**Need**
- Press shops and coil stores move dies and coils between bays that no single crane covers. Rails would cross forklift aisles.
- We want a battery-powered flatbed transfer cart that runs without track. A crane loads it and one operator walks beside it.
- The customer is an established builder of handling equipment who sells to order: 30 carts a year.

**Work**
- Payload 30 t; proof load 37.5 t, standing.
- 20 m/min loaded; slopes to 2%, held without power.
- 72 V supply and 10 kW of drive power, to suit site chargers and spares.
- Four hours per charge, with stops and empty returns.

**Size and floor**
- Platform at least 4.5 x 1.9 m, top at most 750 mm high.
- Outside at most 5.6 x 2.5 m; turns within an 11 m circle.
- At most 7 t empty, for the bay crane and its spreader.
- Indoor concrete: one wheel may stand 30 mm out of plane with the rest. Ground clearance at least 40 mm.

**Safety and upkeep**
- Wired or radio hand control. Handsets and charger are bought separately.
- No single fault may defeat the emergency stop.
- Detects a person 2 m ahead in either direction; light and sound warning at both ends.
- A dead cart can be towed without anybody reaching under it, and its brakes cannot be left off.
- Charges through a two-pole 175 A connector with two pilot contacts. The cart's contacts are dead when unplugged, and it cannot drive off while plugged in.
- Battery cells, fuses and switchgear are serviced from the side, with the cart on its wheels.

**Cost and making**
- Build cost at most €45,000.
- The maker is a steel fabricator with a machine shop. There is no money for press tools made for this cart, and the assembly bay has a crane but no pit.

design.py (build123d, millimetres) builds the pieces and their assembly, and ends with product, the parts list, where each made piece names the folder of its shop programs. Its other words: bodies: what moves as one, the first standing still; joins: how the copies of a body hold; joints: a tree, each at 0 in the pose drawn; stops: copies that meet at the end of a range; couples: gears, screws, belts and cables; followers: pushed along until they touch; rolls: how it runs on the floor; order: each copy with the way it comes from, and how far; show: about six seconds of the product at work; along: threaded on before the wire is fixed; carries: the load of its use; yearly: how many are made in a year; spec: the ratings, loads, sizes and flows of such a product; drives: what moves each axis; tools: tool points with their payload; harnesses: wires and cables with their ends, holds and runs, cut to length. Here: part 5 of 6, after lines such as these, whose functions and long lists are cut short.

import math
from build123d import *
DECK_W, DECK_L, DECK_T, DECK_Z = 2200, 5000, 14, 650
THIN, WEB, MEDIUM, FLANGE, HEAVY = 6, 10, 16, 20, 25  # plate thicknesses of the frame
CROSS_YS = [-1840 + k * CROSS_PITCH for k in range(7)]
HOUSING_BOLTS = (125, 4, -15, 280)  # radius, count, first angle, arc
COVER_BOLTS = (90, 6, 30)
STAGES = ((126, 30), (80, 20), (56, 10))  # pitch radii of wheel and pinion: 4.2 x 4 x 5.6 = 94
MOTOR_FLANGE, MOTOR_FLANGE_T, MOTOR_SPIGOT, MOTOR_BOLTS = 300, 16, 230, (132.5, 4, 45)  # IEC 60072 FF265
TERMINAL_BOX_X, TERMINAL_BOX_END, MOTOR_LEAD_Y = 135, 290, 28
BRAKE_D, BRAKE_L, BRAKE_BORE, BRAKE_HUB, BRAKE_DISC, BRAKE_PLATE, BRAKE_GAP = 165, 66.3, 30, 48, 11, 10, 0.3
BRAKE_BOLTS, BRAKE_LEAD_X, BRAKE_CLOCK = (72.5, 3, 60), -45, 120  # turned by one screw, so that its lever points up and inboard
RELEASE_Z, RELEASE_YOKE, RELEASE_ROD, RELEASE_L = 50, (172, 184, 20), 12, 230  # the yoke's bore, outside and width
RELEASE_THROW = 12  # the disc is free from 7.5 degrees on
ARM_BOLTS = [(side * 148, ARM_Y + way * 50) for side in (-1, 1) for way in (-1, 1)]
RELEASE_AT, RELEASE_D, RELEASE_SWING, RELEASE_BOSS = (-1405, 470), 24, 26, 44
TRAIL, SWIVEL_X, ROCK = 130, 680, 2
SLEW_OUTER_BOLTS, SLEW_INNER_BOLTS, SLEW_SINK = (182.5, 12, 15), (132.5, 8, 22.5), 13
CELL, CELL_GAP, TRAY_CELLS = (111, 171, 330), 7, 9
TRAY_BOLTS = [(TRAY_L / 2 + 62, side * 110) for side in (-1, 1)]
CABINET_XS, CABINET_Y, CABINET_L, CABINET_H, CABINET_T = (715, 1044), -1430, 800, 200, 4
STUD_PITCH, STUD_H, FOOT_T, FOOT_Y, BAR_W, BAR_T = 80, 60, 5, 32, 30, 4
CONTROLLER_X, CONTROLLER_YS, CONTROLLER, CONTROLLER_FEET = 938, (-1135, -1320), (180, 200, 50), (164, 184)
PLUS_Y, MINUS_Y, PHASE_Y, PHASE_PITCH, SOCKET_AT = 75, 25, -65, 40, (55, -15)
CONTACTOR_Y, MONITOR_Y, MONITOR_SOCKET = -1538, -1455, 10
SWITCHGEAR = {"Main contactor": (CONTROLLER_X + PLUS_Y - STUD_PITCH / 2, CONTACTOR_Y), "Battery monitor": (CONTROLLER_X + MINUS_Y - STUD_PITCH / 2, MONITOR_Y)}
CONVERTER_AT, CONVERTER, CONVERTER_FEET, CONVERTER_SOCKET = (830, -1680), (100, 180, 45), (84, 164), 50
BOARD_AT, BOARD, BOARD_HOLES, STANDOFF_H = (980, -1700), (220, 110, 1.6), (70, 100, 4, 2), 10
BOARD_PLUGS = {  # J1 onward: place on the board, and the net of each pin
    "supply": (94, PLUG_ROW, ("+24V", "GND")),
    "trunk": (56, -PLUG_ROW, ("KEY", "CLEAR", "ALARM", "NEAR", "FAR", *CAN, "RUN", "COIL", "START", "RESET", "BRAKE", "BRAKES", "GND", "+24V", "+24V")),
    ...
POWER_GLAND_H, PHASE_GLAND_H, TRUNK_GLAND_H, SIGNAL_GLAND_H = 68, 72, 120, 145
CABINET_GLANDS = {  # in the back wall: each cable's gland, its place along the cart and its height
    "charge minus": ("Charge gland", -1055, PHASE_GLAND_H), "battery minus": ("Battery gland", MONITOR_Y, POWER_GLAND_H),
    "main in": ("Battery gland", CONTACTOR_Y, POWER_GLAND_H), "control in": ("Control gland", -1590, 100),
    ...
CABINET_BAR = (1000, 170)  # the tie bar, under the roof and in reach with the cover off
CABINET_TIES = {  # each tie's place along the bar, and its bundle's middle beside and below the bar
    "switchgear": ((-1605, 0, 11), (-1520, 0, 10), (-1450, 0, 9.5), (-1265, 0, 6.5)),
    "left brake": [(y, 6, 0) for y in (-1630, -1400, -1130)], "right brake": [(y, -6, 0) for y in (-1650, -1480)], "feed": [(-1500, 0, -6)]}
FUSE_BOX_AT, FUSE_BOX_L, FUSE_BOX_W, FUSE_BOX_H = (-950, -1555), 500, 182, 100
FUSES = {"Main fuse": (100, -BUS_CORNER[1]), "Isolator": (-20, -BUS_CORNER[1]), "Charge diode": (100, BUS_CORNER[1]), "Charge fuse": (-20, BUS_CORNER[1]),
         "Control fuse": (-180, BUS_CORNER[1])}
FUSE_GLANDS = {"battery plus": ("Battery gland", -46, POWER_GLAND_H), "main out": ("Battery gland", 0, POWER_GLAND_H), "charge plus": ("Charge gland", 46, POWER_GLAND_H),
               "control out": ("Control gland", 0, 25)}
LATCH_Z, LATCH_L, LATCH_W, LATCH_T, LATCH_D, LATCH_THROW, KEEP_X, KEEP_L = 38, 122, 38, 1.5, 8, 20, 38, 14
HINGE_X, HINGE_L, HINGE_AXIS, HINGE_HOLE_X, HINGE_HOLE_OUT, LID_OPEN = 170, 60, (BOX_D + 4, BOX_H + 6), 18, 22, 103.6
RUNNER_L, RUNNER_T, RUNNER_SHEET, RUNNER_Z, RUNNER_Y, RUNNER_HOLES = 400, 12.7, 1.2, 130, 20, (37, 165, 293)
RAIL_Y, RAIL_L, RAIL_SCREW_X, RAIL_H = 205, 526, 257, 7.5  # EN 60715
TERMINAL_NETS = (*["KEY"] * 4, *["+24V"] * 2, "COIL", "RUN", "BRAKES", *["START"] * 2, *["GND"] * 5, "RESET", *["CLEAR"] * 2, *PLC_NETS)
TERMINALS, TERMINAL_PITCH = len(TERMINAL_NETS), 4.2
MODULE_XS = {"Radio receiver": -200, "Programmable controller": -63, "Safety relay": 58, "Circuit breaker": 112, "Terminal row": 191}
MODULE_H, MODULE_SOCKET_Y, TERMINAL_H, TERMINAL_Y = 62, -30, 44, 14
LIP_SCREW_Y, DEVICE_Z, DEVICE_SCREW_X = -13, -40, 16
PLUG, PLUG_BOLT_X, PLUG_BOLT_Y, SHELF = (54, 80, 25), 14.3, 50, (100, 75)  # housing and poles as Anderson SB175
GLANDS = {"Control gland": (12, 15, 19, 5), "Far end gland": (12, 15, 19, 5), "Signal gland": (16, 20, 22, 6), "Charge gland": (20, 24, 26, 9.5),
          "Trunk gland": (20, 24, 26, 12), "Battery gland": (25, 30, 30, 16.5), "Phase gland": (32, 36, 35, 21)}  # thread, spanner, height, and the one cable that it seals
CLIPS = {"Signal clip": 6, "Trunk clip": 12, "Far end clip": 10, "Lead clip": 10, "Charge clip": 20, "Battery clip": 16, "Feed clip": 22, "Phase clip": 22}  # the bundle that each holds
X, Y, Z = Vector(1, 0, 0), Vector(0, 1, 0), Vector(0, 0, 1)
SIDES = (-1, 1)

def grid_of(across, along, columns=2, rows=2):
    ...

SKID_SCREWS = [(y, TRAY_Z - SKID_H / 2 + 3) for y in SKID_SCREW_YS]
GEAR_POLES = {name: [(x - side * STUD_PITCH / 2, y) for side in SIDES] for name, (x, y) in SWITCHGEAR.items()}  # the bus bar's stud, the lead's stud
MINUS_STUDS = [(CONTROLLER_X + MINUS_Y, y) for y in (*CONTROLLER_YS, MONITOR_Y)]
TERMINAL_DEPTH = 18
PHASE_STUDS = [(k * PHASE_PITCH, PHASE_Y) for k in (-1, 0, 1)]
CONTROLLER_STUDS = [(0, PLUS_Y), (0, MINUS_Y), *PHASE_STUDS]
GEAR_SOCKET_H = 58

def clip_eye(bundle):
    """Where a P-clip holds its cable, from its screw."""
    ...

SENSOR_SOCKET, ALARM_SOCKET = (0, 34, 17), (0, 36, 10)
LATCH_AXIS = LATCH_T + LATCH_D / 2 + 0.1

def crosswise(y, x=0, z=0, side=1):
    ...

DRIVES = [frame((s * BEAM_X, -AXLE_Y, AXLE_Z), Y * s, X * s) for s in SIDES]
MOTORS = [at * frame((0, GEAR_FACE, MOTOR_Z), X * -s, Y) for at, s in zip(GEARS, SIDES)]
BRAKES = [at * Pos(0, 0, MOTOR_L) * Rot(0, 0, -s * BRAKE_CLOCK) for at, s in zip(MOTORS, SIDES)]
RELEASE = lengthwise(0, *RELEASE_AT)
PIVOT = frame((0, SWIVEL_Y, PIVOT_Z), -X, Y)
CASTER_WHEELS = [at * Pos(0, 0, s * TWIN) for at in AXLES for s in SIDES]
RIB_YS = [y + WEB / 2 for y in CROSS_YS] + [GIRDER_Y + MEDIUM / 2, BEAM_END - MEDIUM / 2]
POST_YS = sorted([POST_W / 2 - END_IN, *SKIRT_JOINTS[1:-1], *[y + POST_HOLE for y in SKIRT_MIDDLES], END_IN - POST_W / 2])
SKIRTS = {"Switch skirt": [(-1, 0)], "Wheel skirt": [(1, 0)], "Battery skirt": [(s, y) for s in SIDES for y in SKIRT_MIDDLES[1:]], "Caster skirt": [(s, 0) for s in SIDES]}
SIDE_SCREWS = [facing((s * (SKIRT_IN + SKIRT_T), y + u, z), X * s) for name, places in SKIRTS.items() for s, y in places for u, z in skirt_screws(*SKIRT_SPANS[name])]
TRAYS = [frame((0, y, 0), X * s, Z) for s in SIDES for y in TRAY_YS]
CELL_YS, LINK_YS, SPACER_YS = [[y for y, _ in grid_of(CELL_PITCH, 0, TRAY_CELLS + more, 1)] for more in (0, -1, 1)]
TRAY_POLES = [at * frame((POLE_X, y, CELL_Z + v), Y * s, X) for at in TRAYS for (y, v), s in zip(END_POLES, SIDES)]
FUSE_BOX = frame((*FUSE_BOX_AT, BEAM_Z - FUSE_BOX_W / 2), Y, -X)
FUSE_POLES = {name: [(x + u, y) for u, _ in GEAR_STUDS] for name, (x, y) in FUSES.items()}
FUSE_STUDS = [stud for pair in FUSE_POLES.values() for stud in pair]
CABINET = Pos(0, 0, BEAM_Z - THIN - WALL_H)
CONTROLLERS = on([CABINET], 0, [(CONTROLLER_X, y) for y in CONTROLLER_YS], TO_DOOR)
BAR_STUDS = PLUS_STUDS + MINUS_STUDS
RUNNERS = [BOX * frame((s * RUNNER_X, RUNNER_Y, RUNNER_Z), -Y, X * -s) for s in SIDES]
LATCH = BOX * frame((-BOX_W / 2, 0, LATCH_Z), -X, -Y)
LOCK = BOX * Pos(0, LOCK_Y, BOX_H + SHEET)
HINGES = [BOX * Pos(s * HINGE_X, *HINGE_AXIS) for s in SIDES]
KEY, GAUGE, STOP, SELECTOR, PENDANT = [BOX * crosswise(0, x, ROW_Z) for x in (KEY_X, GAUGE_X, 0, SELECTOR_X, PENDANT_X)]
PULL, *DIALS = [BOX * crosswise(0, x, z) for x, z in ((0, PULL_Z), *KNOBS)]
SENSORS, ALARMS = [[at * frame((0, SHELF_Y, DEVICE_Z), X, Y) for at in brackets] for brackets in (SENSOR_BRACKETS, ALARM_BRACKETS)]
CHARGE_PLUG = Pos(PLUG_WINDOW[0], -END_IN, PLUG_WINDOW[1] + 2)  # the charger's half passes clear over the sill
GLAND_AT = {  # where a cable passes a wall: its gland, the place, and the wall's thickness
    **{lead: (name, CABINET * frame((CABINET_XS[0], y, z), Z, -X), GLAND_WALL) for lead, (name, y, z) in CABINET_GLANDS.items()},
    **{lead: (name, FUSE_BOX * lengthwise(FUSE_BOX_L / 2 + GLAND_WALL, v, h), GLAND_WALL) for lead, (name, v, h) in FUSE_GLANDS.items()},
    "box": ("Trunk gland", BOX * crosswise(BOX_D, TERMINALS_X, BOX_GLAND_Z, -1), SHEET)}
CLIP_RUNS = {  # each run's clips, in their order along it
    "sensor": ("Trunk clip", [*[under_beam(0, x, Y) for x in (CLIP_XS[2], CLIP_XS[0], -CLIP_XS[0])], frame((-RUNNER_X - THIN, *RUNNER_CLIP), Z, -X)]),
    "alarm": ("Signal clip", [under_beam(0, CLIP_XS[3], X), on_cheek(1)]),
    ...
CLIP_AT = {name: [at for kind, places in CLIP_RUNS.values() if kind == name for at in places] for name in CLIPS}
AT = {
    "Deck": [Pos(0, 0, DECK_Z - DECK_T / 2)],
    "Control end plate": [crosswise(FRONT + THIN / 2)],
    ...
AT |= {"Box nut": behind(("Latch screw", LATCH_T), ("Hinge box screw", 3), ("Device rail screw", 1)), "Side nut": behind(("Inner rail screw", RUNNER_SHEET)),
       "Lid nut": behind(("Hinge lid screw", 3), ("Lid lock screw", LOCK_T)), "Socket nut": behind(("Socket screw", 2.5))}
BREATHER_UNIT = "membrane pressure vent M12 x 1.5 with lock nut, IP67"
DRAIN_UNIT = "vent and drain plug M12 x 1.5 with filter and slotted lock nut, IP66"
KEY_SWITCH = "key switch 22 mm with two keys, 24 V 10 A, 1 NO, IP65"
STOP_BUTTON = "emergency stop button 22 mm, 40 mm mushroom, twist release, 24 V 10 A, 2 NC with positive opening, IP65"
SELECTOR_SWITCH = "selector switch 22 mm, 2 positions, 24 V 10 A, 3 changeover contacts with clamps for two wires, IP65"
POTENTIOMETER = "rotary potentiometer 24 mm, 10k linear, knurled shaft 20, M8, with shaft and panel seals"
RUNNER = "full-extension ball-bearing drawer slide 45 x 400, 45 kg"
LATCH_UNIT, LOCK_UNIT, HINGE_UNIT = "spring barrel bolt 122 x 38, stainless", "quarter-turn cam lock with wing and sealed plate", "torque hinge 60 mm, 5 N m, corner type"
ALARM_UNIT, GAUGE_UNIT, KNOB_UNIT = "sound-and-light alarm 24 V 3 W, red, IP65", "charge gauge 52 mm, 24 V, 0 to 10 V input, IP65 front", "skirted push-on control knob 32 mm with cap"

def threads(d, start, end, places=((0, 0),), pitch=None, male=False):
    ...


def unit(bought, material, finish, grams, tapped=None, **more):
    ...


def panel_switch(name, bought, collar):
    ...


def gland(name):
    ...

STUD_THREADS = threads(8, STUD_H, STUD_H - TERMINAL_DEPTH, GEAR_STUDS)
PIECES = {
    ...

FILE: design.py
    "Battery monitor": unit("battery monitor with 300 A shunt, fed from 72 V, with isolated 24 V CAN port", "PA6-GF30 V0", "blue plastic", 320, STUD_THREADS),
    "Motor controller": unit("brushless motor controller 72 V, 100 A rated, 200 A peak, CAN", "aluminium", "aluminium", 2600, threads(8, STUD_H, STUD_H - TERMINAL_DEPTH, CONTROLLER_STUDS)),
    "Converter": unit("isolated DC-DC converter 72 V to 24 V 10 A", "aluminium", "aluminium", 1000),
    "Standoff": unit("nickel-plated board standoff M3 x 10 with stud", "brass C360", "nickel", 2, threads(3, 0, -6, male=True) + threads(3, STANDOFF_H, STANDOFF_H - 7)),
    **{piece: entry for name in GLANDS for piece, entry in gland(name).items()},
    **{name: unit(f"rubber-lined steel P-clip for {bundle} mm, M6", "zinc steel", "zinc steel", bundle + 2) for name, bundle in CLIPS.items()},
    "Breather": unit(BREATHER_UNIT, "PA6", "black plastic", 3, threads(12, 0, -10, pitch=1.5, male=True)),
    "Breather nut": unit(BREATHER_UNIT, "PA6", "black plastic", 1, threads(12, 0, 5, pitch=1.5)),
    "Box drain": unit(DRAIN_UNIT, "PA6", "black plastic", 2.5, threads(12, 0, -10, pitch=1.5, male=True)),
    "Box drain nut": unit(DRAIN_UNIT, "PA6", "black plastic", 1, threads(12, 0, 5, pitch=1.5)),
    **{name: unit("steel spacer ring 6.4 x 12 x 2", "zinc steel", "zinc steel", 1.3) for name in ("Cover spacer", "Fuse box spacer")},
    "Link cover": unit("push-on insulating cover for a cell link, centres 118", "rubber EPDM", "black rubber", 13),
    "Pole cap": unit("push-on insulating boot for a 20 mm battery post with cable lug", "rubber EPDM", "black rubber", 8),
    "Conduit bush": unit("push-in nylon end bush for conduit of 18 mm bore", "PA6", "black plastic", 1.5),
    "Charging plug": unit("two-pole battery connector 175 A 600 V, with two pilot contacts", "PC", "light grey plastic", 160),
    "Obstacle sensor": unit("laser scanner with a switched field, 24 V 3 W, 270 degrees, 5 m, laser class 1, M12, IP65", "ABS", "#3a1f18 plastic", 250, threads(4, 0, 8, grid_of(2 * DEVICE_SCREW_X, 0, 2, 1))),
    "Alarm base": unit(ALARM_UNIT, "PC", "black plastic", 70, threads(4, 0, 8, grid_of(2 * DEVICE_SCREW_X, 0, 2, 1))),
    "Alarm lens": unit(ALARM_UNIT, "PC", "#a81410 plastic", 20),

    "Runner outer rail": unit(RUNNER, "zinc steel", "zinc steel", 215), "Runner middle rail": unit(RUNNER, "zinc steel", "zinc steel", 203),
    "Runner inner rail": unit(RUNNER, "zinc steel", "zinc steel", 162),
    "Hinge box leaf": unit(HINGE_UNIT, "zinc", "black", 50), "Hinge lid leaf": unit(HINGE_UNIT, "zinc", "black", 55),
    "Lid lock body": unit(LOCK_UNIT, "zinc", "chrome", 60), "Lid lock wing": unit(LOCK_UNIT, "zinc", "chrome", 34),
    "Latch plate": unit(LATCH_UNIT, "stainless steel 304", "stainless steel", 85), "Latch bolt": unit(LATCH_UNIT, "stainless steel 304", "stainless steel", 68),
    "Latch keep": unit(LATCH_UNIT, "stainless steel 304", "stainless steel", 10),
    **panel_switch("Key switch", KEY_SWITCH, "chrome"), "Key switch key": unit(KEY_SWITCH, "brass", "nickel", 24), "Spare key": unit(KEY_SWITCH, "brass", "nickel", 9),
    **panel_switch("Emergency stop", STOP_BUTTON, "chrome"), "Emergency stop button": unit(STOP_BUTTON, "PA6", "#e0262c plastic", 14),
    **panel_switch("Selector", SELECTOR_SWITCH, "chrome"), "Selector handle": unit(SELECTOR_SWITCH, "PA6", "black plastic", 7),
    "Charge gauge": unit(GAUGE_UNIT, "PC", "black plastic", 70, threads(52, 0, -20, pitch=2, male=True)),
    "Gauge nut": unit(GAUGE_UNIT, "PC", "black plastic", 9, threads(52, 0, 8, pitch=2)),
    "Pendant socket": unit("flanged circular socket 24 mm, 10 poles, 5 A, with flange seal, IP65", "zinc", "nickel", 45),
    "Bridging plug": unit("push-in shorting plug for the circular socket 24 mm, poles 1-2 and 3-4 bridged", "PA6", "black plastic", 9),
    "Potentiometer body": unit(POTENTIOMETER, "zinc steel", "zinc steel", 20, threads(8, 1, 8, pitch=0.75, male=True)),
    "Potentiometer shaft": unit(POTENTIOMETER, "aluminium", "aluminium", 2), "Potentiometer nut": unit(POTENTIOMETER, "brass", "nickel", 1.5, threads(8, 0, 2.5, pitch=0.75)),
    "Speed dial": unit("dial plate 44 mm for a potentiometer", "aluminium", "#b5a642 paint", 4),
    "Speed knob": unit(KNOB_UNIT, "ASA", "black plastic", 10), "Knob cap": unit(KNOB_UNIT, "ASA", "#ecd92a plastic", 1),
    "Star knob": unit("star knob 40, M8x16 stud, DIN 6336", "PA6-GF30", "black plastic", 29, threads(8, 0, -16, male=True)),
    "Aerial": unit("433 MHz stub antenna with SMA bulkhead", "brass", "black plastic", 18, threads(6.35, 0, -10, pitch=0.7, male=True)),
    "Aerial nut": unit("433 MHz stub antenna with SMA bulkhead", "brass", "nickel", 0.5, threads(6.35, 0, 2, pitch=0.7)),
    "Device rail": unit("DIN rail EN 60715 35 x 7.5, 526 long", "zinc steel", "zinc steel", 188),
    "Radio receiver": unit("industrial radio receiver 433 MHz, 24 V 3 W, two safe stop relays and five command relays, with rail clip", "PC-ABS V0", "#e3b21a plastic", 320),
    "Programmable controller": unit("programmable controller 24 V 6 W, 14 inputs, 4 outputs, 3 analogue, CAN, with rail clip", "PC-ABS V0", "light grey plastic", 520),
    "Safety relay": unit("two-channel safety relay 24 V 3 W, category 4, monitored reset, three force-guided outputs of 6 A DC-13, with rail clip", "PC-ABS V0", "#e3b21a plastic", 380),
    "Circuit breaker": unit("electronic circuit breaker 24 V, four channels of 2, 2, 2 and 6 A, with rail clip", "PC-ABS V0", "grey plastic", 130),
    "Terminal row": unit("row of 25 push-in terminals 1.5 mm2 with bridges and end stops, with rail clip", "PA6 V0", "grey plastic", 178),
}


# ---- Bodies, joins and joints
def span(name, first=1, last=None):
    """The copies of a piece from first to last, or all of them."""
    return [f"{name}-{k}" for k in range(first, (last or len(AT[name])) + 1)]


def share(name, k, count):
    """The k-th run of so many copies."""
    return span(name, (k - 1) * count + 1, k * count)


def each(k, *names):
    return [f"{name}-{k}" for name in names]


def copy_at(name, place):
    return f"{name}-{AT[name].index(place) + 1}"


def glands_of(leads):
    return [copy_at(*GLAND_AT[lead][:2]) for lead in leads]


def clips_of(run):
    name, places = CLIP_RUNS[run]
    return [copy_at(name, at) for at in places]


def point(place, *at):
    return [round(v, 3) for v in (place * Pos(*at)).position]


def way(place, direction=Z):
    return [round(v, 6) for v in (place * Pos(direction)).position - place.position]


HANDS = ((1, "left"), (2, "right"))
BOX_GLAND = len(AT["Trunk gland"])
BALANCE_FLANGES = each(1, "Balance upper flange", "Balance lower flange")
END_CELLS = [share("Battery cell", k + 1, TRAY_CELLS)[n] for k in range(len(TRAYS)) for n in (0, -1)]
BODIES = {
    "frame": [],  # the gear motors hang on their shafts and give a little on their torque bushes
    "balance beam": [*span("Balance side"), *BALANCE_FLANGES, *span("Balance tie"), *span("Swivel pad"), "Pivot boss-1", *span("Pivot bush"), *span("Slewing ring inner", 1, 2), *span("Pad screw")],
    **{f"caster wheel {k}": [*each(k, "Caster wheel core", "Caster tread"), *share("Caster bearing outer ring", k, 2), *share("Hub seal", k, 2)] for k in range(1, 5)},
    **{f"lifting ring {k}": each(k, "Lifting ring") for k in range(1, 5)},
    **{f"{hand} runner": each(k, "Runner middle rail") for k, hand in HANDS},
    "towing release": [*each(1, "Release shaft", "Release handle", "Release knob"), *span("Release finger"), *span("Release pin")],
    "control box": [*each(1, "Control box", "Tie bar", "Latch plate", "Charge gauge", "Gauge nut", "Pendant socket", "Star knob", "Star knob nut", "Aerial", "Aerial nut",
                          "Box rim", "Box drain", "Box drain nut", "Bridging plug", "Device rail", *MODULE_XS),
                    *[f"{switch} {part}-1" for switch in ("Key switch", "Emergency stop", "Selector") for part in ("head", "nut", "contacts")],
                    *[copy for k in (1, 2) for copy in each(k, "Box side", "Runner inner rail", "Hinge box leaf", "Potentiometer body", "Potentiometer nut", "Speed dial")],
                    *[copy for name in ("Inner rail screw", "Hinge box screw", "Latch screw", "Socket screw", "Device rail screw", "Box nut", "Side nut", "Socket nut")
                      for copy in span(name)],
                    *each(BOX_GLAND, "Trunk gland", "Trunk gland nut")],
    "lid": ["Box lid-1", "Lid gasket-1", "Lid lock body-1", *span("Lid lock screw"), *span("Hinge lid leaf", 1, 2), *span("Hinge lid screw"), *span("Lid nut")],
    "lid lock": ["Lid lock wing-1"], "isolator": ["Isolator handle-1"],
    "latch": ["Latch bolt-1"], "key": each(1, "Key switch key", "Spare key"), "stop button": ["Emergency stop button-1"], "selector": ["Selector handle-1"],  # the spare key dangles
}


def joint(name, kind, parent, place, axis=Z, at=(0, 0, 0), **more):
    return {"name": name, "type": kind, "on": parent, "moves": name, "at": point(place, *at), "axis": way(place, axis), **more}


BOX_OUT = {"latch": LATCH_THROW, "left runner": RUNNER_L / 2, "right runner": RUNNER_L / 2}
JOINTS = [
    joint("balance beam", "hinge", "frame", PIVOT, range=[-ROCK, ROCK], holds_by="load"),  # only an uneven floor rocks it
    *[joint(f"{hand} swivel", "hinge", "balance beam", AT["Slewing ring"][k - 1]) for k, hand in HANDS],
    *[joint(f"caster wheel {k + 1}", "hinge", f"{HANDS[k // 2][1]} swivel", Pos(at.position), X) for k, at in enumerate(CASTER_WHEELS)],
    *[joint(f"lifting ring {k + 1}", "hinge", "frame", at, -X, range=[0, 139], slack=True) for k, at in enumerate(AT["Lifting ring"])],
    *[joint(f"{hand} runner", "slide", "frame", RUNNERS[k - 1], X, range=[0, RUNNER_L / 2], after={"latch": LATCH_THROW}) for k, hand in HANDS],
    joint("control box", "slide", "left runner", RUNNERS[0], X, range=[0, RUNNER_L / 2], after=BOX_OUT),  # it rides on both runners
    joint("latch", "slide", "control box", LATCH, -X, (0, 0, LATCH_AXIS), range=[0, LATCH_THROW]),
    # The open lid leans on the deck's edge.
    joint("lid", "hinge", "control box", HINGES[0], -X, range=[0, LID_OPEN], after={**BOX_OUT, "control box": RUNNER_L / 2, "lid lock": 90}, holds_by=each(1, "Hinge box leaf", "Hinge lid leaf")),
    joint("lid lock", "hinge", "lid", LOCK, range=[0, 90]),
    joint("isolator", "hinge", "frame", AT["Isolator"][0], range=[0, 90]),
    joint("towing release", "hinge", "frame", RELEASE, range=[0, RELEASE_SWING], holds_by="hand"),
    joint("key", "hinge", "control box", KEY, range=[-45, 0]),
    joint("stop button", "slide", "control box", STOP, -Z, range=[0, 5]),  # it latches, and a twist frees it
    joint("selector", "hinge", "control box", SELECTOR, range=[0, 90]),
]
COUPLES, JOINS = [], []


def join(how, pieces, *others):
    JOINS.extend([piece, other, how] for piece in pieces for other in others)


# All welds are MAG fillet or butt welds; they are made, and cut edges are ground round, before painting.
# Screws in metal that have no lock nut or locking washer are set with medium thread lock; those through the walls of cabinet, fuse box and control box with thread sealant.
join("weld", [copy for name in ("Pocket frame", "Beam web", "Beam rib", "Wheel cheek", "Cheek tie", "Cross beam", "Deck rib", "Bay rib", "Girder web", "Girder rib", "Spine plate",
                                "Pivot cheek", "Stop block", "Box hanger", "Torque lug", "Edge channel", "End beam", "Control end plate", "Far end plate") for copy in span(name)], "Deck-1")
join("weld", span("Cross beam") + span("Girder web"), "Beam web-1", "Beam web-3")
join("weld", span("Cross beam", 3) + span("Girder web") + span("Pivot cheek"), "Conduit-1")
join("weld", span("Girder rib") + ["Girder flange-1"], *span("Girder web"))
join("weld", span("Spine plate"), "Girder web-2", "Girder flange-1", "End beam-2", *span("Pivot cheek"))
join("weld", span("Beam flange"), "Girder flange-1", "Cable bridge-1")
join("weld", span("Wheel cheek") + span("Box hanger") + ["Control end plate-1"], "End beam-1")
join("weld", span("Box hanger"), "Cross beam-1")
join("weld", ["Plug shelf-1", "Skirt post-1", f"Skirt post-{len(POST_YS) + 1}", *span("Edge channel")], "Control end plate-1")
join("weld", span("Skirt post", 2 * len(POST_YS) + 1) + span("Edge channel") + ["Far end plate-1"], "End beam-2")
join("weld", ["Pivot boss-1", *BALANCE_FLANGES, *span("Balance tie"), *span("Swivel pad")], *span("Balance side"))
join("weld", span("Balance tie"), "Balance upper flange-1")
join("weld", span("Swivel pad"), "Balance lower flange-1")
join("press", span("Release pin"), "Release shaft-1")
join("weld", each(1, "Fuse box end", "Fuse box gland end"), "Fuse box-1")
join("weld", each(1, "Fuse box end", "Fuse box gland end", "Fuse box"), "Fuse box rim-1")
join("glue", each(1, "Fuse box gasket", "Isolator gasket"), "Fuse box cover-1")
join("weld", each(1, "Cabinet back", "Cabinet roof", "Cabinet rim", "Cabinet tie bar") + span("Plate hook"), "Power cabinet-1")
join("weld", each(1, "Cabinet back", "Cabinet rim"), "Cabinet roof-1")
join("weld", span("Box side"), "Control box-1", "Tie bar-1", "Box rim-1")
join("weld", ["Box rim-1"], "Control box-1")
join("glue", ["Lid gasket-1"], "Box lid-1")
join("press", ["Bridging plug-1"], "Pendant socket-1")
join("press", span("Pivot bush"), "Pivot boss-1")
join("press", span("Conduit bush"), "Conduit-1")
join("glue", ["Cabinet gasket-1"], "Cabinet cover-1")
join("press", span("Box nut") + span("Socket nut"), "Control box-1")
join("press", span("Lid nut"), "Box lid-1")
join("clamp", each(1, *MODULE_XS), "Device rail-1")
join("linked", ["Spare key-1"], "Key switch key-1")
for k, after in enumerate(span("Cross beam", 2) + ["Girder web-1"], 1):
    join("weld", share("Deck rib", k, 2), f"Cross beam-{k}", after)
for k, cell in enumerate(END_CELLS, 1):
    join("press", each(k, "Pole cap"), cell)
for k, link in enumerate(span("Cell link"), 1):
    join("press", each(k, "Link cover"), link)
for k in range(1, 5):
    join("weld", each(k, "Pocket frame", "Lifting lug"), f"Pocket floor-{k}")
    join("weld", each(k, "Wheel cheek"), f"Beam web-{k}")
    join("press", each(k, "Release bush"), f"Beam web-{k}")
    join("press", each(k, "Housing seal"), f"Bearing housing-{k}")
    join("press", share("Caster bearing outer ring", k, 2) + share("Hub seal", k, 2), f"Caster wheel core-{k}")
    join("overmould", each(k, "Caster tread"), f"Caster wheel core-{k}")
    join("weld", [*share("Tray hanger", k, 2), f"Tray skid-{k}"], f"Battery tray-{k}")
    join("glue", [*share("Cell spacer", k, len(SPACER_YS)), f"Clamp pad-{2 * k - 1}"], f"Battery tray-{k}")
    join("glue", each(2 * k, "Clamp pad"), f"Battery cover-{k}")

for k, hand in HANDS:
    join("weld", [*share("Beam rib", k, len(RIB_YS)), *each(k, "Beam flange", "Pocket floor")], *share("Beam web", k, 2))
    join("weld", [*share("Cheek tie", k, 2), f"Beam flange-{k}"], *share("Wheel cheek", k, 2))
    side_posts, outriggers = share("Skirt post", k, len(POST_YS)), share("Outrigger", k, len(POST_YS) - 2)
    join("weld", outriggers, f"Beam web-{2 * k}", f"Edge channel-{k}")
    join("weld", [*side_posts, *share("Bay rib", k, 2), f"Beam web-{2 * k}"], f"Edge channel-{k}")
    for post, outrigger in zip(side_posts[1:], outriggers):
        join("weld", [post], outrigger)
    join("weld", share("Bay rib", k, 2), f"Spine plate-{k}", f"Stop block-{k}")
    join("weld", share("Fork cheek", k, 2), f"Fork plate-{k}")
    join("weld", each(k, "Balance tie"), f"Swivel pad-{k}")
    join("press", [f"Drive wheel core-{k}", *share("Drive bearing inner ring", k, 2)], f"Drive shaft-{k}")
    join("snap", each(k, "Bearing circlip"), f"Drive shaft-{k}")
    join("press", each(k, "Cover seal"), f"Seal cover-{k}")
    join("press", share("Side nut", k, len(RUNNER_HOLES)), f"Box side-{k}")
    join("press", each(k, "Speed knob"), f"Potentiometer shaft-{k}")
    join("overmould", each(k, "Drive tread"), f"Drive wheel core-{k}")
    BODIES |= {
        f"{hand} wheel": [*each(k, "Drive shaft", "Drive wheel core", "Drive tread", "Hub key", "Gearbox key", "Shaft sleeve", "Bearing circlip", "Bearing lock nut",
                                "Gearbox output", "Shaft washer", "Wedge lock washer", "Shaft bolt"), *share("Drive bearing inner ring", k, 2)],
        f"{hand} layshaft": each(k, "Gearbox layshaft"),
        f"{hand} bevel shaft": each(k, "Gearbox bevel shaft"),
        f"{hand} rotor": each(k, "Motor rotor", "Motor key", "Gearbox input", "Brake key", "Brake disc"),
        f"{hand} brake release": each(k, "Brake lever"),
        f"{hand} swivel": [*each(k, "Fork plate", "Slewing ring outer", "Caster axle", "Axle lock nut"), *share("Fork cheek", k, 2), *share("Fork screw", k, SLEW_OUTER_BOLTS[1]),
                           *share("Axle shim", k, 2), *share("Cone spacer", k, 2), *share("Bearing shim", k, 2), *share("Caster bearing inner ring", k, 4), *share("Seal sleeve", k, 4)],
        f"{hand} speed knob": each(k, "Potentiometer shaft", "Speed knob", "Knob cap")}
    JOINTS += [joint(f"{hand} wheel", "hinge", "frame", Pos(DRIVES[k - 1].position), X),
               joint(f"{hand} layshaft", "hinge", "frame", AT["Gearbox layshaft"][k - 1]),
               joint(f"{hand} bevel shaft", "hinge", "frame", AT["Gearbox bevel shaft"][k - 1]),
               joint(f"{hand} rotor", "hinge", "frame", MOTORS[k - 1]),
               joint(f"{hand} brake release", "hinge", "frame", BRAKES[k - 1], Y, (0, 0, RELEASE_Z), range=[0, RELEASE_THROW]),
               joint(f"{hand} speed knob", "hinge", "control box", DIALS[k - 1], -Z, range=[0, 300])]
    train = (("wheel", "Gearbox output"), ("layshaft", "Gearbox layshaft"), ("bevel shaft", "Gearbox bevel shaft"), ("rotor", "Gearbox input"))
    COUPLES += [{"follows": f"{hand} {fast}", "drive": f"{hand} {slow}", "ratio": -wheel / pinion, "between": each(k, driver, driven), "unit": True}
                for (slow, driven), (fast, driver), (wheel, pinion) in zip(train, train[1:], STAGES)]


# ---- Order of assembly: the cart lies on its deck until the cabinet is in; from the battery on it stands upright on trestles
def put(pieces, side=None, travel=60, **more):
    pieces = [pieces] if isinstance(pieces, str) else list(pieces)
    return {"put": pieces, **({"from": list(side), "travel": travel} if side is not None else {}), **more}


def fit(pieces, travel=60, sense=1, after=()):
    """Steps for copies that each go in along their own z axis, as screws do, after the moves that bring them there."""
    ways = {}
    for copy in pieces:
        name, _, k = copy.rpartition("-")
        ways.setdefault(tuple(way(AT[name][int(k) - 1], Z * sense)), []).append(copy)
    return [put(alike, path=[list(Vector(side) * travel), *map(list, after)]) if after else put(alike, side, travel) for side, alike in ways.items()]


def group(name, *steps):
    return {"group": name, "steps": list(steps)}


FROM_BELOW = Z * -500


def frame_steps():
    steps = [put("Deck-1"), put(span("Pocket frame"), -Z), put(span("Pocket floor"), -Z), put(span("Lifting ring"), Z), put(span("Lifting lug"), Z)]
    steps += [put(span(name), -Z, 540) for name in ("Beam web", "Wheel cheek", "Beam rib", "Cheek tie")]
    for k in range(1, len(CROSS_YS) + 1):
        steps += [put(f"Cross beam-{k}", -Z, 340), put(share("Deck rib", k, 2), Y, 90)]
    steps += [put(span(name), -Z, 460) for name in ("Girder web", "Girder rib", "Outrigger", "Beam flange", "Girder flange", "Spine plate", "Pivot cheek", "Stop block",
                                                    "Bay rib", "Torque lug", "Box hanger", "Cable bridge")]
    return steps + [put("Conduit-1", Y, 3300), *fit(span("End beam"), 80, -1), *fit(span("Edge channel"), 80, -1), put(span("Skirt post"), -Z, 300),
                    put("Control end plate-1", -Y, 30), put("Far end plate-1", Y, 30), put("Plug shelf-1", -Z, 80), *fit(span("Conduit bush"), 15)]


def wheel_set_steps(k):
    out, outer, inner = X * SIDES[k - 1], 2 * k - 1, 2 * k
    return [
        put(each(k, "Torque arm", "Torque bush", "Bush sleeve"), -Z, 400), put(share("Clevis shim", k, 2), path=[[0, -150, 0], list(FROM_BELOW)]),
        *fit(each(k, "Torque bush bolt"), 300, after=[FROM_BELOW]), *fit(each(k, "Torque bush nut"), 50, after=[Y * -150, FROM_BELOW]),
        group(f"drive wheel {k}", put(f"Drive wheel core-{k}"), put(f"Drive tread-{k}", in_place="poured")),
        *[group(f"housing {n}", put(f"Bearing housing-{n}"), *fit(each(n, "Housing seal"), 20)) for n in (outer, inner)],
        group(f"seal cover {k}", put(f"Seal cover-{k}"), put(f"Cover seal-{k}", -out, 20), put(f"Angled grease nipple-{k}", -out, 20)),
        group(f"wheel set {k}", put(f"Drive shaft-{k}"), put(f"Hub key-{k}", Z, 30), put(f"@drive wheel {k}", -out, 620),
              put(f"@housing {outer}", out, 80), put(each(outer, "Drive bearing outer ring", "Drive bearing inner ring"), out), put(f"Bearing circlip-{k}", out, 20),
              put(f"Blind cover-{k}", out, 20), put(f"Grease nipple-{k}", out, 20),
              put(f"Shaft sleeve-{k}", -out, 380), put(f"@housing {inner}", -out, 360), put(each(inner, "Drive bearing outer ring", "Drive bearing inner ring"), -out, 340),
              put(f"Bearing lock nut-{k}", -out, 300), put(f"@seal cover {k}", -out, 300), *fit(share("Cover bolt", k, 2 * COVER_BOLTS[1]), 30), put(f"Gearbox key-{k}", Z, 30)),
        put(f"@wheel set {k}", -Z, 420), *fit(share("Housing bolt", outer, HOUSING_BOLTS[1])), *fit(share("Housing bolt", inner, HOUSING_BOLTS[1]), 340, after=[FROM_BELOW]),
        group(f"motor {k}", put([*each(k, "Motor housing", "Motor stator", "Motor rotor"), *share("Motor bearing", k, 2)]), *fit(each(k, "Motor key", "Brake key"), 20),
              put(each(k, "Brake body", "Brake armature", "Brake disc", "Brake lever"), Y), *fit(share("Brake screw", k, BRAKE_BOLTS[1]), 90)),
        group(f"gear motor {k}", put(each(k, "Gearbox case", "Gearbox output", "Gearbox layshaft", "Gearbox bevel shaft", "Gearbox input")), put(f"@motor {k}", Y, 100),
              *fit(share("Motor bolt", k, MOTOR_BOLTS[1]), 40)),
        put(f"@gear motor {k}", path=[list(out * -250), [0, 0, -520]]), *fit(each(k, "Shaft washer"), after=[FROM_BELOW]),
        *fit(each(k, "Wedge lock washer"), after=[FROM_BELOW]), *fit(each(k, "Shaft bolt"), 115), *fit(share("Torque arm bolt", k, len(ARM_BOLTS)), 45)]


def release_steps():
    """The fingers are held in place while the shaft is pushed through them."""
    return [
        *fit(span("Release bush"), 40, after=[FROM_BELOW]), group("release shaft", put("Release shaft-1"), put("Release handle-1", -X, 30), *fit(["Release pin-1"], 50)),
        *[put(f"Release finger-{k}", path=[[-side * 150, 0, 0], list(FROM_BELOW)]) for k, side in zip((1, 2), SIDES)],
        put("@release shaft", -X, DECK_W), put("Release shim-1", X, 80), *fit(["Release pin-4"], 50, after=[X * 80]),
        *[put(f"Release pin-{k + 1}", path=[[0, -50, 0], [-side * 150, 0, 0], list(FROM_BELOW)]) for k, side in zip((1, 2), SIDES)]]


def caster_steps(k):
    out, wheels = X * SIDES[k - 1], (2 * k - 1, 2 * k)
    return [
        *[group(f"caster wheel {n}", put(f"Caster wheel core-{n}"), put(f"Caster tread-{n}", in_place="poured"),
                put(each(2 * n, "Caster bearing outer ring", "Caster bearing inner ring"), -out), put(f"Cone spacer-{n}", out, 120), put(f"Bearing shim-{n}", out),
                put(each(2 * n - 1, "Caster bearing outer ring", "Caster bearing inner ring"), out),
                *fit(share("Hub seal", n, 2), 20, -1), *fit(share("Seal sleeve", n, 2), 30)) for n in wheels],
        group(f"fork {k}", put(f"Fork plate-{k}"), put(share("Fork cheek", k, 2), -Z)),
        group(f"caster {k}", put(f"@fork {k}"), put(each(k, "Slewing ring outer", "Slewing ring inner"), Z), *fit(share("Fork screw", k, SLEW_OUTER_BOLTS[1]), 80),
              *[put(f"@caster wheel {n}", -Z, 300) for n in wheels], put(share("Axle shim", k, 2), -Z, 260),
              put(f"Caster axle-{k}", out, 400), *fit(each(k, "Axle lock nut"), 30))]


def balance_steps():
    return [
        group("balance weldment", put("Balance side-1"), put(["Pivot boss-1", BALANCE_FLANGES[0]], Y), put(span("Balance tie"), -Z), put("Balance side-2", Y),
              put(span("Swivel pad"), -Z, 400), put(BALANCE_FLANGES[1], -Z, 400)),
        group("balance beam", put("@balance weldment"), *fit(span("Pivot bush"), 90), put("@caster 1", -Z, 400), put("@caster 2", -Z, 400), *fit(span("Pad screw"), 150)),
        put("@balance beam", -Z, 620), put("Pivot pin-1", path=[[0, 291, 0], list(FROM_BELOW)]), put("Keeper plate-1", path=[[0, 0, 20], [0, 60, 0]]), *fit(span("Keeper bolt"), 40),
        *fit(span("Grease nipple", 3), 20, after=[FROM_BELOW])]


def gland_steps(glands):
    return [*fit(glands, 20), *fit([copy.replace("-", " nut-") for copy in glands], 15)]


def supply_steps():
    return [
        group("cabinet shell", put("Power cabinet-1"), put(span("Plate hook"), Z, 20), put("Cabinet back-1", -X, 20), put("Cabinet tie bar-1", Z, 30), put("Cabinet roof-1", Z, 20), put("Cabinet rim-1", X, 20)),
        group("switchgear", put("Mounting plate-1"), put([*each(1, *SWITCHGEAR, "Converter"), *span("Motor controller"), *span("Standoff")], Z), *fit(span("Device screw"), 80),
              put(each(1, "Plus bus bar", "Minus bus bar", "Relay board"), Z, 80), *fit(span("Board screw") + span("Terminal bolt"), 80)),
        group("power cabinet", put("@cabinet shell"), *gland_steps(glands_of(CABINET_GLANDS) + ["Breather-1"]), put("@switchgear", X, 320), *fit(span("Mounting plate screw"), 30, after=[X * 100])),
        put("@power cabinet", -Z, 300), *fit(span("Cabinet bolt"), 30),
        group("fuse box shell", put("Fuse box-1"), put("Fuse box end-1", -Y, 20), put("Fuse box gland end-1", Y, 20), put("Fuse box rim-1", -X, 20)),
        group("fuse box", put("@fuse box shell"), *gland_steps(glands_of(FUSE_GLANDS)),
              put(each(1, *FUSES, "Isolator handle"), -X, 110), *fit(span("Fuse holder screw"), 110), *fit(["Corner bus bar-1", *span("Fuse bus bar")]), *fit(span("Fuse bolt"))),
        put("@fuse box", -Z, 250), *fit(span("Fuse box bolt"), 20)]


def battery_steps(k):
    """The tray is hung empty, and its cells are pushed in from the side."""
    out = Vector(way(TRAYS[k - 1], X))
    return [
        group(f"tray weldment {k}", put(f"Battery tray-{k}"), *fit(share("Tray hanger", k, 2), 200, -1), put(f"Tray skid-{k}", -Z, 20)),
        group(f"tray {k}", put(f"@tray weldment {k}"), put(f"Clamp pad-{2 * k - 1}", out, 360), put(share("Cell spacer", k, len(SPACER_YS)), Z, 200)),
        put(f"@tray {k}", -Z, 250), *fit(share("Tray bolt", k, 2 * len(TRAY_BOLTS)), 40), put(share("Battery cell", k, TRAY_CELLS), out, 440)]


def linking_steps(k):
    """The cells are linked only when all leads are laid and crimped."""
    out = Vector(way(TRAYS[k - 1], X))
    return [
        *fit(share("Cell link", k, len(LINK_YS))), *fit(share("Pole bolt", k, 2 * TRAY_CELLS)), put(share("Link cover", k, len(LINK_YS)) + share("Pole cap", k, 2), out),
        group(f"battery cover {k}", put(f"Battery cover-{k}"), put(f"Clamp pad-{2 * k}", -out, 20)),
        put(f"@battery cover {k}", out, 100), *fit(share("Battery cover screw", k, len(SKID_SCREWS)), 20)]


def control_steps():
    return [
        *[group(f"runner {k}", put(f"Runner plate-{k}"), put(each(k, "Runner outer rail", "Runner middle rail"), X * -side, 20), *fit(share("Outer rail screw", k, 3), 25),
                *fit(clips), *fit(clip_screws(clips))) for k, side, clips in zip((1, 2), SIDES, (RUNNER_CLIPS, []))],
        *[group(f"box side {k}", put(f"Box side-{k}"), *fit(share("Side nut", k, len(RUNNER_HOLES)), 10)) for k in (1, 2)],
        group("box shell", put("Control box-1"), *fit(span("Box nut")[:-2] + span("Socket nut"), 40, after=[Z * 250]), *fit(span("Box nut")[-2:]),
              put("@box side 1", -X, 20), put("@box side 2", X, 20), put("Tie bar-1", Z, 120), put("Box rim-1", Z, 20)),
        group("rail", put("Device rail-1"), *[put(f"{name}-1", X, RAIL_L) for name in MODULE_XS]),
        group("lid", put("Box lid-1"), *fit(span("Lid nut"), 10), *[put(each(k, "Hinge box leaf", "Hinge lid leaf"), Z, 40) for k in (1, 2)], *fit(span("Hinge lid screw"), 15),
              put("Lid gasket-1", -Z, 40)),
        group("control box", put("@box shell"), put("@rail", Z, 240), *fit(span("Device rail screw"), 20),
              put(each(1, "Key switch head", "Key switch key", "Spare key"), -Y, 30), put(each(1, "Emergency stop head", "Emergency stop button"), -Y, 30),
              put(each(1, "Selector head", "Selector handle"), -Y, 30), put(each(1, "Charge gauge", "Pendant socket", "Star knob"), -Y, 50),
              put("Aerial-1", -Z, 20), put(f"Trunk gland-{BOX_GLAND}", Y, 20), put("Bridging plug-1", -Y, 20),
              put("Box drain-1", -Z, 20), *fit(["Box drain nut-1"], 45, after=[Y * -20, Z * 220]),
              *fit([*each(1, "Key switch nut", "Emergency stop nut", "Selector nut", "Gauge nut", "Star knob nut", "Aerial nut"), f"Trunk gland nut-{BOX_GLAND}"], 45),
              put(each(1, "Key switch contacts", "Emergency stop contacts", "Selector contacts"), Y, 20),
              *[put(each(k, "Potentiometer body", "Potentiometer shaft"), path=[[0, 70, 0], [0, 0, 220]]) for k in (1, 2)],
              put(span("Speed dial"), -Y, 30), *fit(span("Potentiometer nut"), 30),
              *[put(each(k, "Speed knob", "Knob cap"), -Y, 30) for k in (1, 2)], put(each(1, "Latch plate", "Latch bolt"), -Y, 30),
              put("Runner inner rail-1", -X, 20), put("Runner inner rail-2", X, 20), *fit(span("Socket screw") + span("Latch screw") + span("Inner rail screw"), 20),
              put("@lid", Z), *fit(span("Hinge box screw"), 15),
              put(each(1, "Lid lock body", "Lid lock wing"), Z, 20, turn={"at": point(LOCK), "axis": [0, 0, 1], "angle": 90}), *fit(span("Lid lock screw"), 15),
              put("@runner 1", -Y, 520), put("@runner 2", -Y, 520)),
        put(span("Runner shim"), -Z, 400), put("@control box", -Z, 400), *fit(span("Runner plate bolt"), 40, after=[Z * -70, Y * -500]),
        put("Latch keep-1", -X, 25), *fit(span("Keep screw"), 15),
        *[step for k, side in zip((1, 2), SIDES) for step in (
            group(f"sensor {k}", put(f"Sensor bracket-{k}"), put(f"Obstacle sensor-{k}", Z, 20), *fit(share("Shelf screw", k, 2), 15)),
            group(f"alarm {k}", put(f"Alarm bracket-{k}"), put(each(k, "Alarm base", "Alarm lens"), Z, 20), *fit(share("Shelf screw", k + 2, 2), 15)),
            *[put(f"@{name} {k}", path=[[0, 0, 3], [0, side * 100, 0]]) for name in ("sensor", "alarm")])],
        put("Charging plug-1", -Y, 100), *fit(span("Plug bolt"), 45), *fit(span("Plug nut"), 10, after=[Y * 45, FROM_BELOW])]


ALL_CLIPS = [copy for name in CLIP_AT for copy in span(name)]
RUNNER_CLIPS, TRAY_CLIPS = clips_of("sensor")[-1:], clips_of("battery minus")[:1]
TOP_CLIPS = clips_of("feed")[1:-1] + clips_of("battery minus")[1:-1]  # on the bridge


def clip_screws(clips):
    return [f"Clip screw-{ALL_CLIPS.index(clip) + 1}" for clip in clips]


def clip_steps(clips, *aside):
    return [step for pieces in (clips, clip_screws(clips)) for step in fit(pieces, 45, after=[*aside, FROM_BELOW])]

ORDER = [*frame_steps(), *clip_steps([clip for clip in ALL_CLIPS if clip not in RUNNER_CLIPS + TRAY_CLIPS + TOP_CLIPS]), *clip_steps(TOP_CLIPS, Y * 100),
         *wheel_set_steps(1), *wheel_set_steps(2), *release_steps(), *caster_steps(1), *caster_steps(2), *balance_steps(), *supply_steps(),
         *[step for k in range(1, 5) for step in battery_steps(k)], *clip_steps(TRAY_CLIPS),
         put(each(1, "Far sensor panel", "Far alarm panel"), Y, 30), *fit(span("Skirt screw", len(SIDE_SCREWS) + 1), 20),
         *control_steps(), *fit(span("Bracket screw"), 20),
         group("cover", put("Cabinet cover-1"), put("Cabinet gasket-1", Z, 20), put(span("Cover spacer"), Z, 20)),
         put("@cover", -Z, 250), *fit(span("Cabinet screw"), 20),
         group("fuse cover", put("Fuse box cover-1"), put(each(1, "Fuse box gasket", "Isolator gasket"), X, 20), put(span("Fuse box spacer"), X, 20)),
         put("@fuse cover", -X), *fit(span("Fuse box screw"), 20), *[step for k in range(1, 5) for step in linking_steps(k)],
         *[put(f"{name}-{k}", X * s) for name, places in SKIRTS.items() for k, (s, _) in enumerate(places, 1)], *fit(span("Skirt screw", 1, len(SIDE_SCREWS)), 20),
         *fit(["Release knob-1"], 40)]


# ---- Wiring
# 72 V, 154 A: 36 cells > main fuse 160 A > isolator > contactor > bus bars > two controllers of 100 A (200 A peak); it returns through the monitor's shunt.
# 72 V, 40 A: charging plug > blocking diode > charge fuse 50 A > isolator > cells. The diode keeps the plug dead, so the charger is started by hand.
# 72 V, 3 A: isolator > control fuse 10 A > converter, and monitor, which counts the charge with the key off.
# 24 V, 6.6 A: converter, limited to 10 A > trunk > circuit breaker: 2 A each for key, contactor and the controllers' enable, 6 A for the brakes, which draw 4.2.
# Each motor: its controller, by a three-core cable; its Hall encoder and thermistor: the same controller, by a screened cable.
# Contactor, enable and brake supply: one output each of the safety relay. Brakes: then both contacts of relay K1. Alarms: relay K2. Obstacle sensors: inputs of the programmable controller.
# Stop chain, in two channels and in series: safety relay > emergency stop > pendant's stop, or the bridging plug > radio's stop. Any break, or the key, drops all three outputs.
# The selector feeds the pendant's buttons or the receiver; only with the receiver switched off does it bridge that one's contacts. It never bridges the pendant's stop.
# Reset, by wire alone: selector > start button of the chosen station > the contactor's mirror contact > safety relay.
# The charger's half of the plug bridges the pilot contacts: relay K3 then takes the supply (CLEAR) off the safety relay, whether a current flows or not.
# Besides, the programmable controller blocks travel while the monitor sees a charging current.
# It takes LEFT and RIGHT only together with FORWARD or REVERSE, as loaded casters swing only while they roll.
# Both battery poles are insulated from the frame, and no mains comes on board. Charger, pendant and radio handset are apart from the cart
def end(copy, by, place, at, out, row=X, **more):
    return {"on": copy, "by": by, "at": point(place, *at), "out": way(place, out), "row": way(place, row), **more}


def lug(copy, place, at, out):
    """Crimped on when the lead has passed its glands."""
    return end(copy, "ring M8", place, at, out, Z, fitted_in_place=True)


def pole_lug(k):
    return lug(END_CELLS[k], TRAY_POLES[k], (0, 0, 0), X)


def gear_lug(name):
    return lug(f"{name}-1", CABINET, (*GEAR_POLES[name][1], STUD_H), -X)


def fuse_lug(name, k, out):
    return lug(f"{name}-1", FUSE_BOX, (*FUSE_POLES[name][k], STUD_H), out)


def bar_lug(stud, out):
    """Under the bolt that holds a bus bar."""
    return lug(f"Terminal bolt-{BAR_STUDS.index(stud) + 1}", CABINET, (*stud, STUD_H + BAR_T), out)


def board_plug(name):
    return {"board": "Relay board-1", "ref": f"J{list(BOARD_PLUGS).index(name) + 1}", "keyed": "coding pins", "fitted_in_place": True}


def in_glands(*leads):
    return {f"{lead} gland": {"by": copy, "at": point(GLAND_AT[lead][1], 0, 0, 8), "along": way(GLAND_AT[lead][1])} for lead, copy in zip(leads, glands_of(leads))}


def in_clips(run, mark="c"):
    name, places = CLIP_RUNS[run]
    return {f"{mark}{n}": {"by": copy_at(name, at), "at": point(at, *clip_eye(CLIPS[name])), "along": way(at, Y)} for n, at in enumerate(places, 1)}


def stuck(copy, place, x, y):
    """A self-adhesive holder for a thin cable that runs along x."""
    return {"by": "tape", "on": copy, "at": point(place, x, y, 2.6), "along": way(place, X)}


def harness(name, ends, holds, runs, **conductors):
    return {"name": name, "after": "Plug nut-1", "ends": ends, "holds": holds, "runs": runs, **conductors}


def cable(kind, first, last, nets, amps, pins=None):
    """Its first two cores carry the supply."""
    return {"kind": kind, "from": first, "to": last, "cores": [[net, str(k + 1), str(pins[k] if pins else k + 1), CORE_COLOURS[k], amps if k < 2 else 0.1] for k, net in enumerate(nets)]}


def board_harness(name, leads, holds, runs):
    """Cables from plugs of the relay board; each has its far end, its kind, its current, and the pins there if they differ."""
    ends = {key: at for plug, (far, *_) in leads.items() for key, at in ((f"{plug} plug", board_plug(plug)), (plug, far))}
    return harness(name, ends, holds, runs, cables=[cable(kind, f"{plug} plug", plug, BOARD_PLUGS[plug][2], *more) for plug, (_, kind, *more) in leads.items()])


CORE_COLOURS = ("brown", "blue", "black", "white", "grey", "pink")
M12_PINS = (1, 3, 4)  # IEC 61076-2-101: supply, return, signal
HALL_NETS = ("5V", "0V", "HALL_A", "HALL_B", "HALL_C", "HEAT")
SENSOR_PLUGS = [end(f"Obstacle sensor-{k}", "M12 4", at, SENSOR_SOCKET, Y, keyed="length of the lead", fitted_in_place=True) for k, at in enumerate(SENSORS, 1)]
ALARM_PLUGS = [end(f"Alarm base-{k}", "M12 4", at, ALARM_SOCKET, Y, keyed="length of the lead", fitted_in_place=True) for k, at in enumerate(ALARMS, 1)]
CONVERTER_PLUGS = [end("Converter-1", f"pluggable 5.08 {poles}", AT["Converter"][0], (0, s * CONVERTER_SOCKET, GEAR_SOCKET_H), Z, keyed="coding pins") for s, poles in zip(SIDES, (2, 4))]


def gear_plug(name, by, y=0):
    return end(f"{name}-1", by, AT[name][0], (0, y, GEAR_SOCKET_H), Z, keyed="length of the lead")


def power_lead(net, first, last, mm2, colour, amps):
    """A sheathed single core, between two pins."""
    (a, pin_a), (b, pin_b) = first.split("."), last.split(".")
    return {"kind": f"1x{mm2} cable", "from": a, "to": b, "cores": [[net, pin_a, pin_b, colour, amps]]}


def battery_lead(name, colour, first, last, run, holds=None):
    return harness(name, {"a": first, "b": last}, holds or {}, [["a", *run, "b"]], cables=[power_lead(name.upper().replace(" ", "_"), "a.1", "b.1", 70, colour, 154)])


def feed_harness():
    """From the fuse box over the bridge to the cabinet."""
    bus = FUSE_POLES["Control fuse"][1]
    ends = {"bus": lug(f"Fuse bolt-{FUSE_STUDS.index(bus) + 1}", FUSE_BOX, (*bus, STUD_H + BAR_T), (2 * X - Y).normalized()), "contactor": gear_lug("Main contactor"),
            "control": fuse_lug("Control fuse", 0, -Y), "minus": bar_lug(MINUS_STUDS[1], -Y),
            "converter": CONVERTER_PLUGS[1] | {"fitted_in_place": True}, "monitor": gear_plug("Battery monitor", "JST VH 2", MONITOR_SOCKET) | {"fitted_in_place": True}}
    holds = {**in_glands("main out", "control out", "main in", "control in"), **in_clips("feed"), **on_tie_bar("feed"),
             "box": stuck("Fuse box-1", FUSE_BOX * crosswise(FUSE_BOX_W / 2 - THIN), 40, POWER_GLAND_H)}
    runs = [["bus", 402, "main out gland", 435, "c1"], ["control", 340, "box", 265, "control out gland", 405, "c1"],
            {"via": ["c1", 425, "c2", 334, "c3", 324, "c4", 460, "c5"], "cover": "braid"}, ["c5", 415, "main in gland", 218, "contactor"],
            ["c5", 430, "control in gland", 150, "converter", 285, "t1", 215, "minus"], ["t1", 165, "monitor"]]
    return harness("Feed leads", ends, holds, runs,
                   cables=[power_lead("MAIN_72V", "bus.1", "contactor.1", 70, "red", 154), power_lead("CONTROL_72V", "control.1", "converter.4", 2.5, "red", 3)],
                   wires=[["CONTROL_MINUS", "minus.1", "converter.1", "1.5 mm2 black", 3],
                          ["CONTROL_72V", "converter.3", "monitor.2", "AWG16 red", 0.1], ["CONTROL_MINUS", "converter.2", "monitor.1", "AWG16 black", 0.1]])


def charge_harness():
    """Plus goes to the diode in the fuse box, and minus to the cabinet, behind the monitor's shunt."""
    ends = {"plug": end("Charging plug-1", "lead", CHARGE_PLUG, (0, PLUG[1], PLUG[2] / 2), Y, pitch=26), "plus": fuse_lug("Charge diode", 1, X), "minus": bar_lug(MINUS_STUDS[0], Y)}
    holds = {**in_glands("charge plus", "charge minus"), **in_clips("charge"), **in_clips("charge plus", "p"), **in_clips("charge minus", "m")}
    runs = [{"via": ["plug", 470, "c1", 356, "c2", 485, "c3"], "cover": "braid"}, ["c3", 520, "p1", 395, "charge plus gland", 112, "plus"],
            ["c3", 430, "m1", 425, "m2", 395, "m3", 350, "charge minus gland", 305, "minus"]]
    return harness("Charge leads", ends, holds, runs,
                   cables=[power_lead("CHARGE_PLUS", "plus.1", "plug.1", 16, "red", 40), power_lead("CHARGE_MINUS", "minus.1", "plug.2", 16, "black", 40)])


def controller_plug(k, by, side):
    return end(f"Motor controller-{k}", by, CONTROLLERS[k - 1], (side * SOCKET_AT[0], SOCKET_AT[1], GEAR_SOCKET_H), Z, fitted_in_place=True)


def on_tie_bar(run):
    return {f"t{k}": {"tie": "Cabinet tie bar-1", "at": point(CABINET, CABINET_BAR[0] + x, y, CABINET_BAR[1] - down), "along": [0, 1, 0]}
            for k, (y, x, down) in enumerate(CABINET_TIES[run], 1)}


def drive_harnesses(k, hand, phase_run, hall_run, brake_run):
    controller, motor, brake = CONTROLLERS[k - 1], MOTORS[k - 1], f"{hand} brake"
    jacket = {"by": "strip", "at": point(controller, 0, CABINET_XS[0] - CONTROLLER_X + 30, PHASE_GLAND_H), "along": way(controller, Y)}
    phases = list(enumerate(zip("UVW", ("brown", "black", "grey")), 1))
    power, hall = [end(f"Motor housing-{k}", "lead", motor, (TERMINAL_BOX_X, side * MOTOR_LEAD_Y, TERMINAL_BOX_END), Z) for side in (1, -1)]

    def holds(run):
        return in_glands(run) | (in_clips(run) if run in CLIP_RUNS else {})

    return [
        harness(f"{hand.capitalize()} phases", {**{phase: lug(f"Motor controller-{k}", controller, (*at, STUD_H), -Y) for phase, at in zip("UVW", PHASE_STUDS)}, "s": jacket,
                                                "motor": power | {"pitch": 9}},
                holds(f"{hand} phases"), [["U", 132, "s"], ["V", 123, "s"], ["W", 132, "s"], ["s", 39, f"{hand} phases gland", *phase_run, "motor"]],
                wires=[[f"{hand.upper()}_{phase}", f"{phase}.1", f"s.{n}", f"25 mm2 {colour} flex", 70] for n, (phase, colour) in phases],
                cables=[{"kind": "3x25 cable", "from": "s", "to": "motor", "cores": [[f"{hand.upper()}_{phase}", str(n), str(n), colour, 70] for n, (phase, colour) in phases]}]),
        harness(f"{hand.capitalize()} encoder cable", {"plug": controller_plug(k, "Mini-Fit 2x3", -1), "motor": hall}, holds(f"{hand} hall"),
                [["plug", 265, f"{hand} hall gland", *hall_run, "motor"]], cables=[cable("6x0.22 screened cable", "plug", "motor", [f"{hand.upper()}_{net}" for net in HALL_NETS], 0.1)]),
        board_harness(f"{brake.capitalize()} cable", {brake: (end(f"Brake body-{k}", "lead", BRAKES[k - 1], (BRAKE_LEAD_X, 0, BRAKE_L), Z), "2x0.75 cable", 2.1)},
                      holds(brake) | on_tie_bar(brake), [[f"{brake} plug", *brake_run, brake]])]


def switchgear_harness():
    """From the relay board along the tie bar."""
    leads = {"contactor": (gear_plug("Main contactor", "Mini-Fit 2x2"), "4x0.75 cable", 0.5),
             "monitor": (gear_plug("Battery monitor", "Mini-Fit 2x2", -MONITOR_SOCKET), "4x0.5 screened cable", 0.1),
             **{f"{hand} controller": (controller_plug(k, "Mini-Fit 2x2", 1) | {"keyed": "length of the lead"}, "4x0.5 screened cable", 0.3) for k, hand in HANDS}}
    runs = [["left controller plug", 160, "t1", 86, "t2", 71, "t3", 187, "t4", 170, "left controller"], ["right controller plug", 170, "t1"], ["monitor plug", 185, "t1"],
            ["contactor plug", 205, "t1", 135, "contactor"], ["t2", 165, "monitor"], ["t3", 165, "right controller"]]
    return board_harness("Switchgear cables", leads, on_tie_bar("switchgear"), runs)


def terminal(net, k=0):
    return TERMINAL_NETS.index(net) + 1 + k


def terminal_side(side):
    return end("Terminal row-1", "ferrule", AT["Terminal row"][0], (0, side * TERMINAL_Y, TERMINAL_H), Z,
               pins={str(n): point(AT["Terminal row"][0], x, side * TERMINAL_Y, TERMINAL_H) for n, (x, _) in enumerate(grid_of(TERMINAL_PITCH, 0, TERMINALS, 1), 1)})
